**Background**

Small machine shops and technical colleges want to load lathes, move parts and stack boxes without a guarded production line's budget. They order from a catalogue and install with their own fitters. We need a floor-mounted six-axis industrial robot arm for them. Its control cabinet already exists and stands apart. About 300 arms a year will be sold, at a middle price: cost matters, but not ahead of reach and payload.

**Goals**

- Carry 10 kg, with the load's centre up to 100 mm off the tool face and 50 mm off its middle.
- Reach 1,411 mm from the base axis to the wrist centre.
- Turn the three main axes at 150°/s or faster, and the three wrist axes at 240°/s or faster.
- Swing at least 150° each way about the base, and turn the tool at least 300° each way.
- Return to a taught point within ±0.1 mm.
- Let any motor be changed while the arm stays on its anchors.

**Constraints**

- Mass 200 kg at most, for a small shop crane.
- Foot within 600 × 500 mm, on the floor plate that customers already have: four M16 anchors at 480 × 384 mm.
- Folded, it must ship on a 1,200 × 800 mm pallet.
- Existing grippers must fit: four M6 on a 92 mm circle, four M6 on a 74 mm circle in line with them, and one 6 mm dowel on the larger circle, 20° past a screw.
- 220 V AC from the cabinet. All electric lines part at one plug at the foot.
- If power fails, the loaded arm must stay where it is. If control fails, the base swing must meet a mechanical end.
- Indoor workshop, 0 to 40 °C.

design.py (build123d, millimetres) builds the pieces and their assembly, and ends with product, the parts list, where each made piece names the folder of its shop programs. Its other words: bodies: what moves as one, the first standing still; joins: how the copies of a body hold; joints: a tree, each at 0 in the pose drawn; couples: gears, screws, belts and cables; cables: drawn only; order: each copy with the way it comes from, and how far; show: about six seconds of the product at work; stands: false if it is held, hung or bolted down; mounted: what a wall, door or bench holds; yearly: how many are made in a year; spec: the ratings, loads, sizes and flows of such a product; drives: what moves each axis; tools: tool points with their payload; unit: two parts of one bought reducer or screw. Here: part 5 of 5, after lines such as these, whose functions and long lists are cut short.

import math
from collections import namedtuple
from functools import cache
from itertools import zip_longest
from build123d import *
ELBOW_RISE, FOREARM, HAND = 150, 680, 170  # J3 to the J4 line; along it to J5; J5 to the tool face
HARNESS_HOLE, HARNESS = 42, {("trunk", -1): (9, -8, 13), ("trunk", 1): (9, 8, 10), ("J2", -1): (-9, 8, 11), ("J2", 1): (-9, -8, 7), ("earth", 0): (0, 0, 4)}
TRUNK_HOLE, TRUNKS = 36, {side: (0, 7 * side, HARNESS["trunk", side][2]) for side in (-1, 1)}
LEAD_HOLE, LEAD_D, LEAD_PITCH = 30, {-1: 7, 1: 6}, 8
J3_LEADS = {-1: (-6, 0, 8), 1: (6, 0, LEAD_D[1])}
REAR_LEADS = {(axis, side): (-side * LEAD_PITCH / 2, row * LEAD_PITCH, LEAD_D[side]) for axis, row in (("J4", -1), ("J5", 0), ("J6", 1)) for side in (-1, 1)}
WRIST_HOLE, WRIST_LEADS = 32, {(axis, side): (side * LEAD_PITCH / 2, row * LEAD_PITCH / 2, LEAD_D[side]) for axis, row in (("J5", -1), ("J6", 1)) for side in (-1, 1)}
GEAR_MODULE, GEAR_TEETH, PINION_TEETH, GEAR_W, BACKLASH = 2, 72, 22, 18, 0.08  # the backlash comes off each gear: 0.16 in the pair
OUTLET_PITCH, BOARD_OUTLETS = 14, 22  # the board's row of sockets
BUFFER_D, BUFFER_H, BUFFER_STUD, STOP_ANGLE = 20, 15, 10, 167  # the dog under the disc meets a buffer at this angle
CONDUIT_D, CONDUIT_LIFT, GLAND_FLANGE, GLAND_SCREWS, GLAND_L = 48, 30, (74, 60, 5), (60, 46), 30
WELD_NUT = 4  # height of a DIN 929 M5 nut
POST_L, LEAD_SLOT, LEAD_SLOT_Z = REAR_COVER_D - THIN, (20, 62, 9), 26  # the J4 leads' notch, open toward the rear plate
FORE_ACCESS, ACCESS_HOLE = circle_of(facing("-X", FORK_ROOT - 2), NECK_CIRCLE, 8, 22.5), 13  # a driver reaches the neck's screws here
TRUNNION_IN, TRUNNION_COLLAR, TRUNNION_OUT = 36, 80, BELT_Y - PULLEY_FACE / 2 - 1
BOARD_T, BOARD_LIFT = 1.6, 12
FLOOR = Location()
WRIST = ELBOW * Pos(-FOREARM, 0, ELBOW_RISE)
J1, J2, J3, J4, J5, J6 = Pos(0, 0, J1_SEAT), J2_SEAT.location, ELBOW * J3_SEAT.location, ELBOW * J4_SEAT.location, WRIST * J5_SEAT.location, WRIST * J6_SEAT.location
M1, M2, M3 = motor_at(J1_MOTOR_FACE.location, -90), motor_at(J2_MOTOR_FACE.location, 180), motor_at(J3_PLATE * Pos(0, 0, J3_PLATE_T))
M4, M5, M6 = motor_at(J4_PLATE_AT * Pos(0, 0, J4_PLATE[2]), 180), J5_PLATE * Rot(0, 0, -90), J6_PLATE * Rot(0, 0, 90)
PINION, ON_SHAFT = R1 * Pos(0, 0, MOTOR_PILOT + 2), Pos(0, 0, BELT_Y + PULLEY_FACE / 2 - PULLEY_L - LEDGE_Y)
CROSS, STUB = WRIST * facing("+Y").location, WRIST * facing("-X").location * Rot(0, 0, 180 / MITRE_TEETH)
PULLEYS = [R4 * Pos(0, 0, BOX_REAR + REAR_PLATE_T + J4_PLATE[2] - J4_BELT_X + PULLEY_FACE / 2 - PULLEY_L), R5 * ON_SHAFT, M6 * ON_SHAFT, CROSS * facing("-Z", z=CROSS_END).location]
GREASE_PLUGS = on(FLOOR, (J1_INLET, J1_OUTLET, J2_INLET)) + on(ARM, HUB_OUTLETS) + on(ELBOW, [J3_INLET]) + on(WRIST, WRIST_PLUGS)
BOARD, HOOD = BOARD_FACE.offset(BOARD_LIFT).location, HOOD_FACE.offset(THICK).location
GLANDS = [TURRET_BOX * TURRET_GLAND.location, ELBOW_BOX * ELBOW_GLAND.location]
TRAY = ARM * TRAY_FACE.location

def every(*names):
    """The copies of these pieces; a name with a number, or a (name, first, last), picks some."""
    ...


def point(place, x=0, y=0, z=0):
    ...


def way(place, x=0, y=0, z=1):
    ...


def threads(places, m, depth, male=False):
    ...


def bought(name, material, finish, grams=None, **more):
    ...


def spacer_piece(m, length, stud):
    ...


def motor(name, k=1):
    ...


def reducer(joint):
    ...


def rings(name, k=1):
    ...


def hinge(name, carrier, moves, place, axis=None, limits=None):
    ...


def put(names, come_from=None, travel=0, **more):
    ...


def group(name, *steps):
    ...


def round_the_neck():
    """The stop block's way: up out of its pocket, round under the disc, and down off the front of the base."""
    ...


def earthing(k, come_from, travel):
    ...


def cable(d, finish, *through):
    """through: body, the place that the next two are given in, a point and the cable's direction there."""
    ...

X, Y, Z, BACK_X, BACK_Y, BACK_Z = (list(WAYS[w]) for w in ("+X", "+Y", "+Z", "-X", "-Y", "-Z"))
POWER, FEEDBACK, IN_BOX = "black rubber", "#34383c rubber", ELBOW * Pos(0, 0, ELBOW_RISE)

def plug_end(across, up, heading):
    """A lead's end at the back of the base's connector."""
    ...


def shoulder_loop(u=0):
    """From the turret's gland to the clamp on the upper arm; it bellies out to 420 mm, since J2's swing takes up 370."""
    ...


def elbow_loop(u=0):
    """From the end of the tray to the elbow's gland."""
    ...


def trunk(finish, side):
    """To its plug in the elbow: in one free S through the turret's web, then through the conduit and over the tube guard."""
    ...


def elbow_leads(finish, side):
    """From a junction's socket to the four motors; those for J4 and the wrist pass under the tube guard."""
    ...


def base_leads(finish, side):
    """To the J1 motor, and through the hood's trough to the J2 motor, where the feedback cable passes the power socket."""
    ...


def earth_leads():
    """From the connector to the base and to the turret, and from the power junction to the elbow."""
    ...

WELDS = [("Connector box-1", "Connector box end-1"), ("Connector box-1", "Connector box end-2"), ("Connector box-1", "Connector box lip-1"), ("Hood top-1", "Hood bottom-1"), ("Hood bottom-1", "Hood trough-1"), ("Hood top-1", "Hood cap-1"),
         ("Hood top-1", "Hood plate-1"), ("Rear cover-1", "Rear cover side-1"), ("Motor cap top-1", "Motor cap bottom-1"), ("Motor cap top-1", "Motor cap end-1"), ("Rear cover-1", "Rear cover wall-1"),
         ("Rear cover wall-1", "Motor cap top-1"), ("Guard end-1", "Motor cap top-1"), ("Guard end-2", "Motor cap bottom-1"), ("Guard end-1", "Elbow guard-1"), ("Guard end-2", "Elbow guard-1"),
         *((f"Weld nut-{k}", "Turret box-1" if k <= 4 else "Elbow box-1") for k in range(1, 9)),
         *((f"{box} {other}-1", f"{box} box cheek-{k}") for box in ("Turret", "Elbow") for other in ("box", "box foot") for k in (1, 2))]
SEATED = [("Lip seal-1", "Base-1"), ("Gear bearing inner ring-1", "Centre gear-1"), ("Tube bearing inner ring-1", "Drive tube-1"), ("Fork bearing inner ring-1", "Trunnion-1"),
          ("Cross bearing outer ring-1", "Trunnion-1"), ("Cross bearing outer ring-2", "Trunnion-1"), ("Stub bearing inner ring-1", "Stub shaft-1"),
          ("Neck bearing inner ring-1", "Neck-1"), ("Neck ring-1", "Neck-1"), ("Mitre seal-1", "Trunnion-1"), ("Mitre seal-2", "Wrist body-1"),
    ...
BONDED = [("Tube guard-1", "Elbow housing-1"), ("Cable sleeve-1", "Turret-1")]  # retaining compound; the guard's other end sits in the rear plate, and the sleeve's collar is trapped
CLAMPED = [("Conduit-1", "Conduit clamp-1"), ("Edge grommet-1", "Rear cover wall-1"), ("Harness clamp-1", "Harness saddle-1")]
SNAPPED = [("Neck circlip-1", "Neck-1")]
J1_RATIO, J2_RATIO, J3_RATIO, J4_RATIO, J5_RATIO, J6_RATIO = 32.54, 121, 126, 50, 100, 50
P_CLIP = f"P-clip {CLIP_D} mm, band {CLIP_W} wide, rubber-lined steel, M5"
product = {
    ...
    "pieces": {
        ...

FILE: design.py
        "Edge grommet": bought("clip-on edge protection strip for 4 mm sheet, 75 long", "rubber NBR", "black rubber"),
        "Board spacer": spacer_piece(4, BOARD_LIFT, 12),
        "Rear cover post": spacer_piece(5, POST_L, 10),
        "Weld nut": bought("hexagon weld nut DIN929 M5", "mild steel", "bright steel", threads=threads([Plane.XY.offset(WELD_NUT)], 5, WELD_NUT)),
        **{name: bought(f"split cable clamp grommet for {len(cables)} cables, {hole} hole", "rubber NBR", "black rubber") for name, hole, cables in (
            ("Harness clamp", HARNESS_HOLE, HARNESS), ("Deck clamp", HARNESS_HOLE, HARNESS), ("Trunk clamp", TRUNK_HOLE, TRUNKS), ("Lead bush", LEAD_HOLE, J3_LEADS),
            ("Lead clamp", LEAD_HOLE, REAR_LEADS), ("Liner clamp", WRIST_HOLE, WRIST_LEADS))},
        "Harness saddle": bought(f"pipe clamp half DIN3015-1, group 5, bore {HARNESS_HOLE}", "PA6", "black plastic"),
        "P-clip band": bought(P_CLIP, "zinc steel", "zinc steel", 6.6),
        "P-clip lining": bought(P_CLIP, "rubber", "black rubber", 1.6, flexible=True),
        "Power junction": bought("rectangular power connector, keyed plug and latching socket, 24 poles and earth, 400 V 16 A", "PA6", "black plastic", 45),
        "Feedback junction": bought("shielded signal connector, keyed plug and latching socket, 26 poles, 50 V 2 A", "PA6", "#d8d6cc plastic", 20),
        "Conduit gland": bought("flanged fitting for corrugated conduit 48", "PA6", "black plastic"),
        "Conduit": bought("corrugated conduit, 48 outside", "PA6", "black plastic"),
        "Blanking plug": bought(f"flanged blanking plug for a {ACCESS_HOLE} hole", "rubber NBR", "black rubber"),
        "Conduit clamp": bought("clamp for corrugated conduit 48", "PA6", "black plastic"),
        "Connector": bought("heavy-duty connector 16B, bulkhead housing with keyed frame of 4 modules: 6 power contacts 500 V 16 A, 12 power contacts 250 V 10 A, 25 + 25 signal contacts 50 V 4 A, and earth",
                            "aluminium", "#55595e paint", 330),
    },
    "bodies": {
        "base": every("Base"),
        "centre gear": every("Centre gear", "Centre gear screw", "J1 reducer input", "Gear bearing inner ring"),
        "J1 rotor": every("Main motor rotor-1", "Pinion", "Pinion set screw"),
        "turret": every("Turret", "J1 reducer output", "J1 output screw", "Cable sleeve", "Deck ring", "Deck ring screw", "J2 reducer case", "J2 O-ring", "J2 case screw", ("Grease plug", 2, 3), "Main motor O-ring-2",
                        *motor("Main", 2)[:-1], ("Main motor screw", 5, 8), "Hood plate", "Hood top", "Hood bottom", "Hood trough", "Hood cap", "Hood screw", "Turret box foot", "Turret box",
                        "Turret box cheek", "Turret box washer", "Turret box screw", "Conduit gland-1", ("Gland screw", 1, 4), ("Weld nut", 1, 4),
                        "Deck clamp", "Trunk clamp-1", "Earth lug-2", "Earth lock washer-2", "Earth screw-2"),
        "J2 rotor": every("Main motor rotor-2", "J2 reducer input", "J2 input screw"),
        "upper arm": every("Upper arm", "J2 reducer output", "J3 reducer output", "Shoulder ring", "Shoulder ring screw", "Elbow ring", "Elbow ring screw", "Shoulder hub O-ring", "Elbow hub O-ring", "Conduit tray", "Tray screw",
                           "Conduit", "Conduit clamp", "Clamp screw", ("Grease plug", 4, 5)),
        "elbow": every("Elbow housing", "J3 reducer case", "J3 O-ring", "J3 case screw", "J3 motor plate", "J3 plate screw", *motor("J3")[:-1], "J3 motor screw", "J4 reducer case", "Neck bearing outer ring",
                       "J4 case screw", "Rear plate", "Lead clamp", "Tube bearing outer ring", "Rear plate screw", *motor("J4")[:-1], "J4 motor screw", "J4 belt", "Rear cover post", "Rear cover", "Rear cover side", "Rear cover wall",
                       "Motor cap top", "Motor cap bottom", "Motor cap end", "Rear cover screw", "Elbow guard", "Guard screw", "Elbow box foot", "Elbow box", "Elbow box cheek", "Elbow box screw",
                       "Conduit gland-2", ("Gland screw", 5, 8), ("Weld nut", 5, 8), "Grease plug-6", "J3 plate O-ring", "J3 motor O-ring", "Lead bush", "J4 motor washer", "Edge grommet", "Guard end",
                       "Tube guard", ("Dowel", 1, 2), "Tube wave washer", "J4 motor plate", "J4 plate screw", "Belt lid", "Belt lid screw", "Power junction", "Feedback junction", "Junction screw",
                       "Liner", "Liner mouth", "Liner clamp", "Liner keeper", "Liner mouth screw", "Elbow box washer", "Trunk clamp-2", "Earth lug-3", "Earth lock washer-3", "Earth screw-3"),
        "J3 rotor": every("J3 motor rotor", "J3 reducer input", "J3 input screw"),
        "drive tube": every("Drive tube", "Drive tube screw", "J4 reducer input", "Tube bearing inner ring"),
        "J4 rotor": every("J4 motor rotor", "Pulley-1", "Pulley set screw-1"),
        "forearm": every("Forearm", "Neck", "Neck ring", "Neck bearing inner ring", "Neck circlip", "Liner bush", "Neck screw", "Dowel-3", "J4 reducer output", "Forearm washer", "Forearm screw", "Blanking plug",
                         "P-clip band", "P-clip lining", "P-clip washer", "P-clip screw", "J5 reducer case", "J5 case screw", "Fork bearing outer ring", "Fork wave washer", ("Wrist motor plate", 1, 2),
                         "Wrist plate screw", *motor("Wrist", 1)[:-1], *motor("Wrist", 2)[:-1], "Wrist motor screw", "J5 belt", "J6 belt", ("Side cover", 1, 2), "Side cover screw"),
        "J5 input": every("J5 reducer input", "Reducer pulley", "Reducer pulley screw"),
        "J5 rotor": every("Wrist motor rotor-1", "Pulley-2", "Pulley set screw-2"),
        "J6 rotor": every("Wrist motor rotor-2", "Pulley-3", "Pulley set screw-3"),
        "wrist": every("Wrist body", "J5 reducer output", "J5 output screw", "Trunnion", "Trunnion screw", "Fork bearing inner ring", ("Cross bearing outer ring", 1, 2), "Stub bearing outer ring",
                       "Trunnion O-ring", "Mitre seal", "End ring", "J6 reducer case", "J6 case screw", ("Grease plug", 7, 8)),
        "cross shaft": every("Cross shaft", ("Cross bearing inner ring", 1, 2), "Shim", "Key", "Mitre gear-1", "Mitre key-1", "Mitre shim-1", "Mitre set screw-1", "Pulley-4", "Pulley set screw-4"),
        "J6 input": every("Stub shaft", "Stub shaft screw", "Stub bearing inner ring", "Mitre gear-2", "Mitre key-2", "Mitre shim-2", "Mitre set screw-2", "J6 reducer input"),
        "flange": every("Tool flange", "Tool flange screw", "J6 reducer output"),
    },
    # The turret's face on the J1 output, the sleeve's collar, and the wrist body's face on the J5 output are bedded in liquid gasket, which isn't drawn
    # The mitre gears' chamber is closed by a lip seal on each shaft and an O-ring under the trunnion, and half filled with semi-fluid grease
    "joins": [[a, b, how] for pairs, how in ((WELDS, "weld"), (SEATED, "press"), (BONDED, "glue"), (CLAMPED, "clamp"), (SNAPPED, "snap")) for a, b in pairs],
    "joints": [  # the ranges are the controller's. J1's dog meets a buffer at 167; J2 ends just short of the gland and the disc, J3 of the elbow box
        hinge("J1", "base", "turret", J1, limits=[-165, 165]), hinge("J2", "turret", "upper arm", J2, limits=[-17, 193]), hinge("J3", "upper arm", "elbow", J3, Y, [-15, 172]),
        hinge("J4", "elbow", "forearm", J4, limits=[-190, 190]), hinge("J5", "forearm", "wrist", J5, limits=[-130, 130]), hinge("J6", "wrist", "flange", J6, limits=[-360, 360]),
        hinge("centre gear", "base", "centre gear", J1), hinge("J1 rotor", "base", "J1 rotor", M1), hinge("J2 rotor", "turret", "J2 rotor", M2), hinge("J3 rotor", "elbow", "J3 rotor", M3, Y),
        hinge("drive tube", "elbow", "drive tube", J4), hinge("J4 rotor", "elbow", "J4 rotor", M4), hinge("J5 input", "forearm", "J5 input", J5), hinge("J5 rotor", "forearm", "J5 rotor", M5, Y),
        hinge("J6 input", "wrist", "J6 input", J6), hinge("cross shaft", "wrist", "cross shaft", CROSS * Pos(0, 0, TRUNNION_IN)), hinge("J6 rotor", "forearm", "J6 rotor", M6),
    ],
    "couples": [
        *({"follows": follower, "drive": joint, "ratio": ratio, "between": [f"{joint} reducer input-1", f"{joint} reducer output-1"], "unit": True}
          for follower, joint, ratio in (("centre gear", "J1", -J1_RATIO), ("J2 rotor", "J2", J2_RATIO), ("J3 rotor", "J3", -J3_RATIO), ("drive tube", "J4", -J4_RATIO), ("J5 input", "J5", -J5_RATIO), ("J6 input", "J6", -J6_RATIO))),
        {"follows": "J1 rotor", "drive": "centre gear", "ratio": -GEAR_TEETH / PINION_TEETH, "between": ["Pinion-1", "Centre gear-1"]},
        {"follows": "J4 rotor", "drive": "drive tube", "between": ["Pulley-1", "Drive tube-1"], "belt": "J4 belt-1"},
        {"follows": "J5 rotor", "drive": "J5 input", "between": ["Pulley-2", "Reducer pulley-1"], "belt": "J5 belt-1"},
        {"follows": "cross shaft", "drive": "J6 input", "ratio": -1, "between": ["Mitre gear-1", "Mitre gear-2"]},
        {"follows": "J6 rotor", "drive": "cross shaft", "between": ["Pulley-3", "Pulley-4"], "belt": "J6 belt-1"},  # this motor also turns once with each turn of J5
    ],
    "drives": [  # the lesser of the reducer's rating and motor x ratio x efficiency. Of the 410 N m that J2 and J3 can throw on the neck, the J4 unit's bearing takes about 180; it allows 258
        {"joint": "J1", "by": ["Main motor stator-1", "Main motor rotor-1"], "rated": 490, "peak": 1225, "speed": 199, "brake": True},
        {"joint": "J2", "by": ["Main motor stator-2", "Main motor rotor-2"], "rated": 600, "peak": 1500, "speed": 174, "brake": True},
        {"joint": "J3", "by": ["J3 motor stator-1", "J3 motor rotor-1"], "rated": 240, "peak": 610, "speed": 199, "brake": True},
        {"joint": "J4", "by": ["J4 motor stator-1", "J4 motor rotor-1"], "rated": 39, "peak": 98, "speed": 392, "brake": True},
        {"joint": "J5", "by": ["Wrist motor stator-1", "Wrist motor rotor-1"], "rated": 40, "peak": 82, "speed": 272, "brake": True},
        {"joint": "J6", "by": ["Wrist motor stator-2", "Wrist motor rotor-2"], "rated": 16, "peak": 34, "speed": 480, "brake": True, "with": "J5"},
    ],
    "tools": [{"on": "Tool flange-1", "at": point(WRIST, -HAND), "payload_kg": 10}],  # with its centre 100 off the face it asks 30 N m of J5
    # Rails, all from the cabinet through the base's connector; its two-channel stop circuit cuts the first two, and the brakes fall.
    #   Motor phases and earth, 220 V, one amplifier each: J1, J2 11 A (peak 33) on 1.5 mm2; J3 4 A (12) on 0.75 mm2; J4 2.4 A (7), J5, J6 1.5 A (4.5) on 0.5 mm2. Black cables.
    #   Brakes, 24 V 3 A, one relay output each: J1, J2 0.8 A, J3 0.42 A, J4 to J6 0.3 A; a pair in each motor's black cable.
    #   Encoders, 5 V 0.6 A with an RS-485 pair to each amplifier; grey shielded cables.
    #   Encoder back-up, 3.6 V 0.3 mA from the battery board; six red leads join the grey cables at the connector.
    #   Earth, 2.5 mm2 green and yellow from the connector to lugs on base and turret, and through the power trunk to a lug in the elbow; each motor has its earth core too. Fuses are in the cabinet.
    #   The base's connector: the phases of J1 and J2 in its 6-pole module, those of J3 to J6 in the 12-pole, brakes and shields in one 25-pole, encoders in the other, earth on the frame.
    #   Its ratings are continuous ones; the contacts bear the motors' peaks, which the amplifiers end after 3 s.
    #   J1 and J2 have cables of their own (6 cores, 11 across; 3 pairs, 7). J3 to J6 share two trunks (25 cores, 13; 12 pairs, 10) that plug in at the elbow; from there each motor has its own pair.
    #   The power trunk's plug bears 16 A a pole; the feedback trunk's is smaller and keyed otherwise. Both sockets are screwed to the shelf, and are reached when the belt lid is off.
    #   All are torsion cable for 360 degrees a metre, clamped at both ends of each twist: 165 degrees in 0.55 m at J1; 190 in the straight 0.54 m from the liner's clamp to the P-clip at J4.
    #   The wrist leads' hairpin lies at rest between two clamps, at 3 diameters or more. Those leads go in from the rear, motor plugs first, one after the other.
    "cables": [
        cable(CONDUIT_D, "black plastic", *shoulder_loop()), cable(CONDUIT_D, "black plastic", *elbow_loop()),  # the conduit's free loops, without their ribs
        trunk(POWER, -1), trunk(FEEDBACK, 1),
        *base_leads(POWER, -1), *base_leads(FEEDBACK, 1), *elbow_leads(POWER, -1), *elbow_leads(FEEDBACK, 1), *earth_leads(),
        *(cable(2.5, "red rubber", ("base", BOARD, (OUTLET_PITCH * (k - 2.5), BOARD_OUTLETS, 6), Z), ("base", FLOOR, (305, -24, 84 + 3 * k), X), plug_end(4 * k - 10, -30, BACK_Y)) for k in range(6)),
    ],
    # The harness is threaded before the covers go on. The endless belts are slipped over their pulleys, not wound
    # The input gears of J2 and J3 are screwed to their motors and slide in and out with them; here they go in with their reducers
    "order": [
        put("Base"), put("Lip seal", BACK_Z, 230), put("Grease plug-1", BACK_Z, 230), *earthing(1, BACK_Z, 240), put("Earth terminal screw", X, 90), put("Gear wave washer", Z, 110),
        group("turret", put("Turret"), put("Cable sleeve", BACK_Z, 60), put(reducer("J1"), BACK_Z, 150), put("J1 O-ring", in_place="opened"), put("J1 output screw", BACK_Z, 150),
              put("Centre gear", BACK_Z, 70), put("Centre gear screw", BACK_Z, 60), put(rings("Gear"), BACK_Z, 40), put("Deck ring", Y, 260), put("Deck ring screw", path=[[0, 0, 18], [0, 260, 0]]),
              put("Grease plug-2", path=[[0, 0, 18], [0, 260, 0]]), put("Deck clamp", path=[[0, 0, 18], [0, 260, 0]])),
        put("@turret", Z, 130), put("J1 case screw", BACK_Z, 310), put("Sleeve mouth", BACK_Z, 230), put("Sleeve mouth screw", BACK_Z, 240),
        put("Stop block", path=round_the_neck()), put("Stop block screw", BACK_Z, 310),
        *(put(f"Stop buffer-{k}", path=[[0, side * (BUFFER_STUD + 4), 0], [0, 0, -22], [70, 0, 0]]) for k, side in ((1, -1), (2, 1))),
        put("Board spacer", path=[[0, 16, 0], [0, 0, -220]]),
        put("Battery board", path=[[0, 6, 0], [0, 0, -220]]), put("Board screw", path=[[0, 12, 0], [0, 0, -220]]),
        group("J1 motor", put(motor("Main", 1)), put("Main motor O-ring-1", Z, 60), put("Pinion", Z, 50), put("Pinion set screw", way(PINION, 1, 0, 0), 60)),
        put("@J1 motor", BACK_Z, 280), put(every(("Main motor screw", 1, 4)), BACK_Z, 240),
        group("harness clamp", put("Harness bracket"), put("Harness saddle-1", Y, 20), put("Harness clamp", Y, 40), put("Harness saddle-2", Y, 40),
              put("Saddle washer", Y, 20), put("Saddle screw", Y, 80), put("Saddle nut", BACK_Y, 40)),
        put("@harness clamp", BACK_Z, 280), put("Bracket screw", BACK_Z, 280),
        group("connector box", put("Connector box"), put("Connector box end-1", Z, 10), put("Connector box end-2", BACK_Z, 10), put("Connector box lip", Z, 10),
              put("Connector", BACK_Y, 50), put("Connector screw", BACK_Y, 60), put("Connector nut", path=[[0, 24, 0], [-70, 0, 0]])),
        put("@connector box", X, 100), put("Connector box screw", X, 100),
        put("Access plate", Y, 80), put("Access plate screw", Y, 80),
        *(group(f"{joint} reducer", put(reducer(joint)), put(f"{joint} O-ring", in_place="opened")) for joint in ("J2", "J3")),
        put("@J2 reducer", BACK_Y, 220), put("J2 case screw", BACK_Y, 200), put("Grease plug-3", Y, 240), *earthing(2, Y, 240), put("Main motor O-ring-2", Y, 240),
        put(motor("Main", 2), Y, 280), put(every(("Main motor screw", 5, 8)), Y, 260), put("J2 input screw", BACK_Y, 200),
        group("hood", put("Hood bottom"), put("Hood trough", BACK_Z, 10), put("Hood top", Z, 10), put("Hood cap", Y, 10), put("Hood plate", BACK_Y, 10)),
        put("@hood", Y, 220), put("Hood screw", Y, 220),
        group("turret wedge", put("Turret box"), put(every(("Weld nut", 1, 4)), way(GLANDS[0], 0, 0, -1), 60)),
        group("turret box", put("Turret box foot"), put("Turret box cheek", Z, 10), put("@turret wedge", Z, 60), put("Conduit gland-1", way(GLANDS[0]), 40), put(every(("Gland screw", 1, 4)), way(GLANDS[0]), 50),
              put("Trunk clamp-1", path=[[13 * v for v in way(GLANDS[0], 0, 0, -1)], [0, 0, 8], [0, 90, 0]])),
        put("@turret box", BACK_Y, 160), put("Turret box washer", Z, 280), put("Turret box screw", Z, 280),
        group("upper arm", put("Upper arm"), put(every("Shoulder hub O-ring", "Elbow hub O-ring"), Y, 30), put(every(("Grease plug", 4, 5)), way(GREASE_PLUGS[3]), 30)),
        put("@upper arm", BACK_Y, 180), put("Shoulder ring", BACK_Y, 120), put("Shoulder ring screw", BACK_Y, 170),
        group("J4 motor", put(motor("J4")), put("J4 motor plate", BACK_X, 40), put("J4 motor washer", X, 130), put("J4 motor screw", X, 130), put("Pulley-1", BACK_X, 35), put("Pulley set screw-1", way(PULLEYS[0], 1, 0, 0), 50)),
        group("drive tube", put("Drive tube"), put(rings("Tube"), X, 20)),
        group("J4 drive", put("Rear plate"), put("Lead clamp", BACK_X, 20), put("Rear cover post", X, 20), put("Tube wave washer", BACK_X, 20), put("@drive tube", BACK_X, 20),
              put("@J4 motor", X, 80), put("J4 belt", in_place="wound"), put("J4 plate screw", X, 140)),  # the belt is put on and tightened on the bench, and checked later under its lid
        group("liner", put("Liner mouth"), put("Liner", BACK_X, 20), put("Liner clamp", X, 20)),
        group("elbow wedge", put("Elbow box"), put(every(("Weld nut", 5, 8)), Y, 70)),
        group("elbow box", put("Elbow box foot"), put("Elbow box cheek", BACK_Y, 10), put("@elbow wedge", BACK_Y, 80), put("Conduit gland-2", way(GLANDS[1]), 40), put(every(("Gland screw", 5, 8)), way(GLANDS[1]), 50),
              put("Trunk clamp-2", path=[[13 * v for v in way(GLANDS[1], 0, 0, -1)], [0, 60, 0]])),
        group("elbow", put("Elbow housing"), put("Lead bush", BACK_Z, 180), put("Grease plug-6", X, 20), *earthing(3, X, 220), put(every(("Dowel", 1, 2)), X, 20), put("@J3 reducer", BACK_Y, 90), put("J3 case screw", BACK_Y, 80),
              put("J3 plate O-ring", Y, 150), put("J3 motor plate", Y, 150), put("J3 plate screw", Y, 160), put("J3 motor O-ring", Y, 150),
              put(motor("J3"), Y, 170), put("J3 motor screw", Y, 180), put("J3 input screw", BACK_Y, 70), put(reducer("J4"), BACK_X, 160), put("J4 case screw", BACK_X, 140),
              put("Tube guard", X, 120), put("@J4 drive", X, 120), put("Rear plate screw", X, 140), put("Drive tube screw", X, 250), put("@liner", X, 330), put("Liner keeper", X, 140), put("Liner mouth screw", X, 140),
              put(every("Power junction", "Feedback junction"), Y, 110), put("Junction screw", Y, 110), put("Belt lid", Y, 70), put("Belt lid screw", Y, 50),
              put("@elbow box", BACK_Y, 30), put("Elbow box washer", BACK_Y, 110), put("Elbow box screw", BACK_Y, 110)),
        put("@elbow", Y, 60), put("Elbow ring", BACK_Y, 140), put("Elbow ring screw", BACK_Y, 160),
        put("Conduit tray", BACK_Y, 80), put("Tray screw", BACK_Y, 80), group("conduit", put("Conduit"), put("Conduit clamp", way(TRAY, -1, 0, 0), 40)), put("@conduit", BACK_Y, 80), put("Clamp screw", BACK_Y, 70),
        group("neck", put("Neck"), put("Neck ring", X, 120), put(rings("Neck"), X, 110), put("Neck circlip", X, 90), put("Liner bush", X, 50), put("Dowel-3", BACK_X, 20)), put("@neck", BACK_X, 110), put("Neck screw", BACK_X, 290),

        put("Forearm", BACK_X, 20), put("Forearm washer", BACK_X, 440), put("Forearm screw", BACK_X, 440), put("Blanking plug", BACK_X, 190),
        group("wrist body", put("Wrist body"), put(every(("Grease plug", 7, 8)), X, 20), put("Mitre seal-2", BACK_X, 90), put("Trunnion O-ring", Y, 20)),
        put("@wrist body", BACK_X, 120), put(reducer("J5"), BACK_Y, 70), put("J5 case screw", BACK_Y, 70), put("J5 output screw", Y, 180),
        put("Reducer pulley", BACK_Y, 20), put("Reducer pulley screw", BACK_Y, 30),
        group("J6 unit", put(reducer("J6")), put("Stub shaft", X, 20), put("Stub shaft screw", X, 100), put(rings("Stub"), X, 60)),
        put("End ring", BACK_X, 20), put("@J6 unit", BACK_X, 150), put("J6 case screw", BACK_X, 50), put("Tool flange", BACK_X, 20), put("Tool flange screw", BACK_X, 40),
        *(put(f"Mitre {part}-2", path=[[lift * v for v in way(STUB, 1, 0, 0)], [20, 0, 0], [0, 130, 0]][not lift:])  # through the trunnion's bore, once the shaft has passed its seal
          for part, lift in (("shim", 0), ("key", 5), ("gear", 0), ("set screw", 10))),
        group("trunnion", put("Trunnion"), put("Mitre seal-1", BACK_Y, 30), put(rings("Fork"), BACK_Y, 50), put(rings("Cross", 1), BACK_Y, 20), put(rings("Cross", 2), Y, 20), put("Cross shaft", BACK_Y, 110),
              put("Mitre shim-1", BACK_Y, 30), put("Mitre key-1", X, 50), put("Mitre gear-1", BACK_Y, 30), put("Mitre set screw-1", X, 50), put("Shim", Y, 30), put("Key", X, 50)),
        put("Fork wave washer", Y, 50), put("@trunnion", Y, 110), put("Trunnion screw", Y, 90), put("Pulley-4", Y, 30), put("Pulley set screw-4", path=[[12, 0, 0], [0, 30, 0]]),
        put(every("P-clip band", "P-clip lining"), BACK_Y, 100), put("P-clip washer", BACK_Y, 100), put("P-clip screw", BACK_Y, 110),
        *(step for k, out in ((1, BACK_Y), (2, Y)) for step in (
            group(f"wrist motor {k}", put(motor("Wrist", k)), put(f"Wrist motor plate-{k}", out, 40), put(every(("Wrist motor screw", 4 * k - 3, 4 * k)), [-v for v in out], 120),
                  put(f"Pulley-{k + 1}", out, 35), put(f"Pulley set screw-{k + 1}", way(PULLEYS[k], 1, 0, 0), 60)),
            put(f"@wrist motor {k}", out, 150), put(every(("Wrist plate screw", 4 * k - 3, 4 * k)), out, 60), put(f"J{k + 4} belt", in_place="wound"),
            put(f"Side cover-{k}", out, 40), put(every(("Side cover screw", 5 * k - 4, 5 * k)), out, 50))),
        group("rear cover", put("Motor cap bottom"), put("Motor cap top", Z, 10), put("Motor cap end", X, 10), put("Rear cover wall", BACK_Y, 10), put("Rear cover", BACK_Y, 10), put("Rear cover side", BACK_Y, 10),
              put("Guard end", X, 140), put("Elbow guard", BACK_X, 20), put("Edge grommet", BACK_X, 240)),
        put("@rear cover", X, 330), put("Rear cover screw", X, 110), put("Guard screw", Y, 50),
    ],
    "show": [
        {"move": {"J2": 72, "J3": 72}, "seconds": 1.2},
        {"move": {"J1": -85, "J2": 115, "J3": 80, "J5": -55}, "seconds": 1.3},
        {"move": {"J2": 85, "J3": 80, "J5": -85, "J6": 90}, "seconds": 0.7},
        {"move": {"J1": 85, "J2": 110, "J3": 90, "J4": 90, "J5": 50, "J6": -180}, "seconds": 1.6},
        {"move": {"J1": 0, "J2": 0, "J3": 0, "J4": 0, "J5": 0, "J6": 0}, "seconds": 1.6},
    ],
    "stands": False,
    "mounted": ["Base-1"],
    "spec": {"grams": 185000, "volts": 220},
}
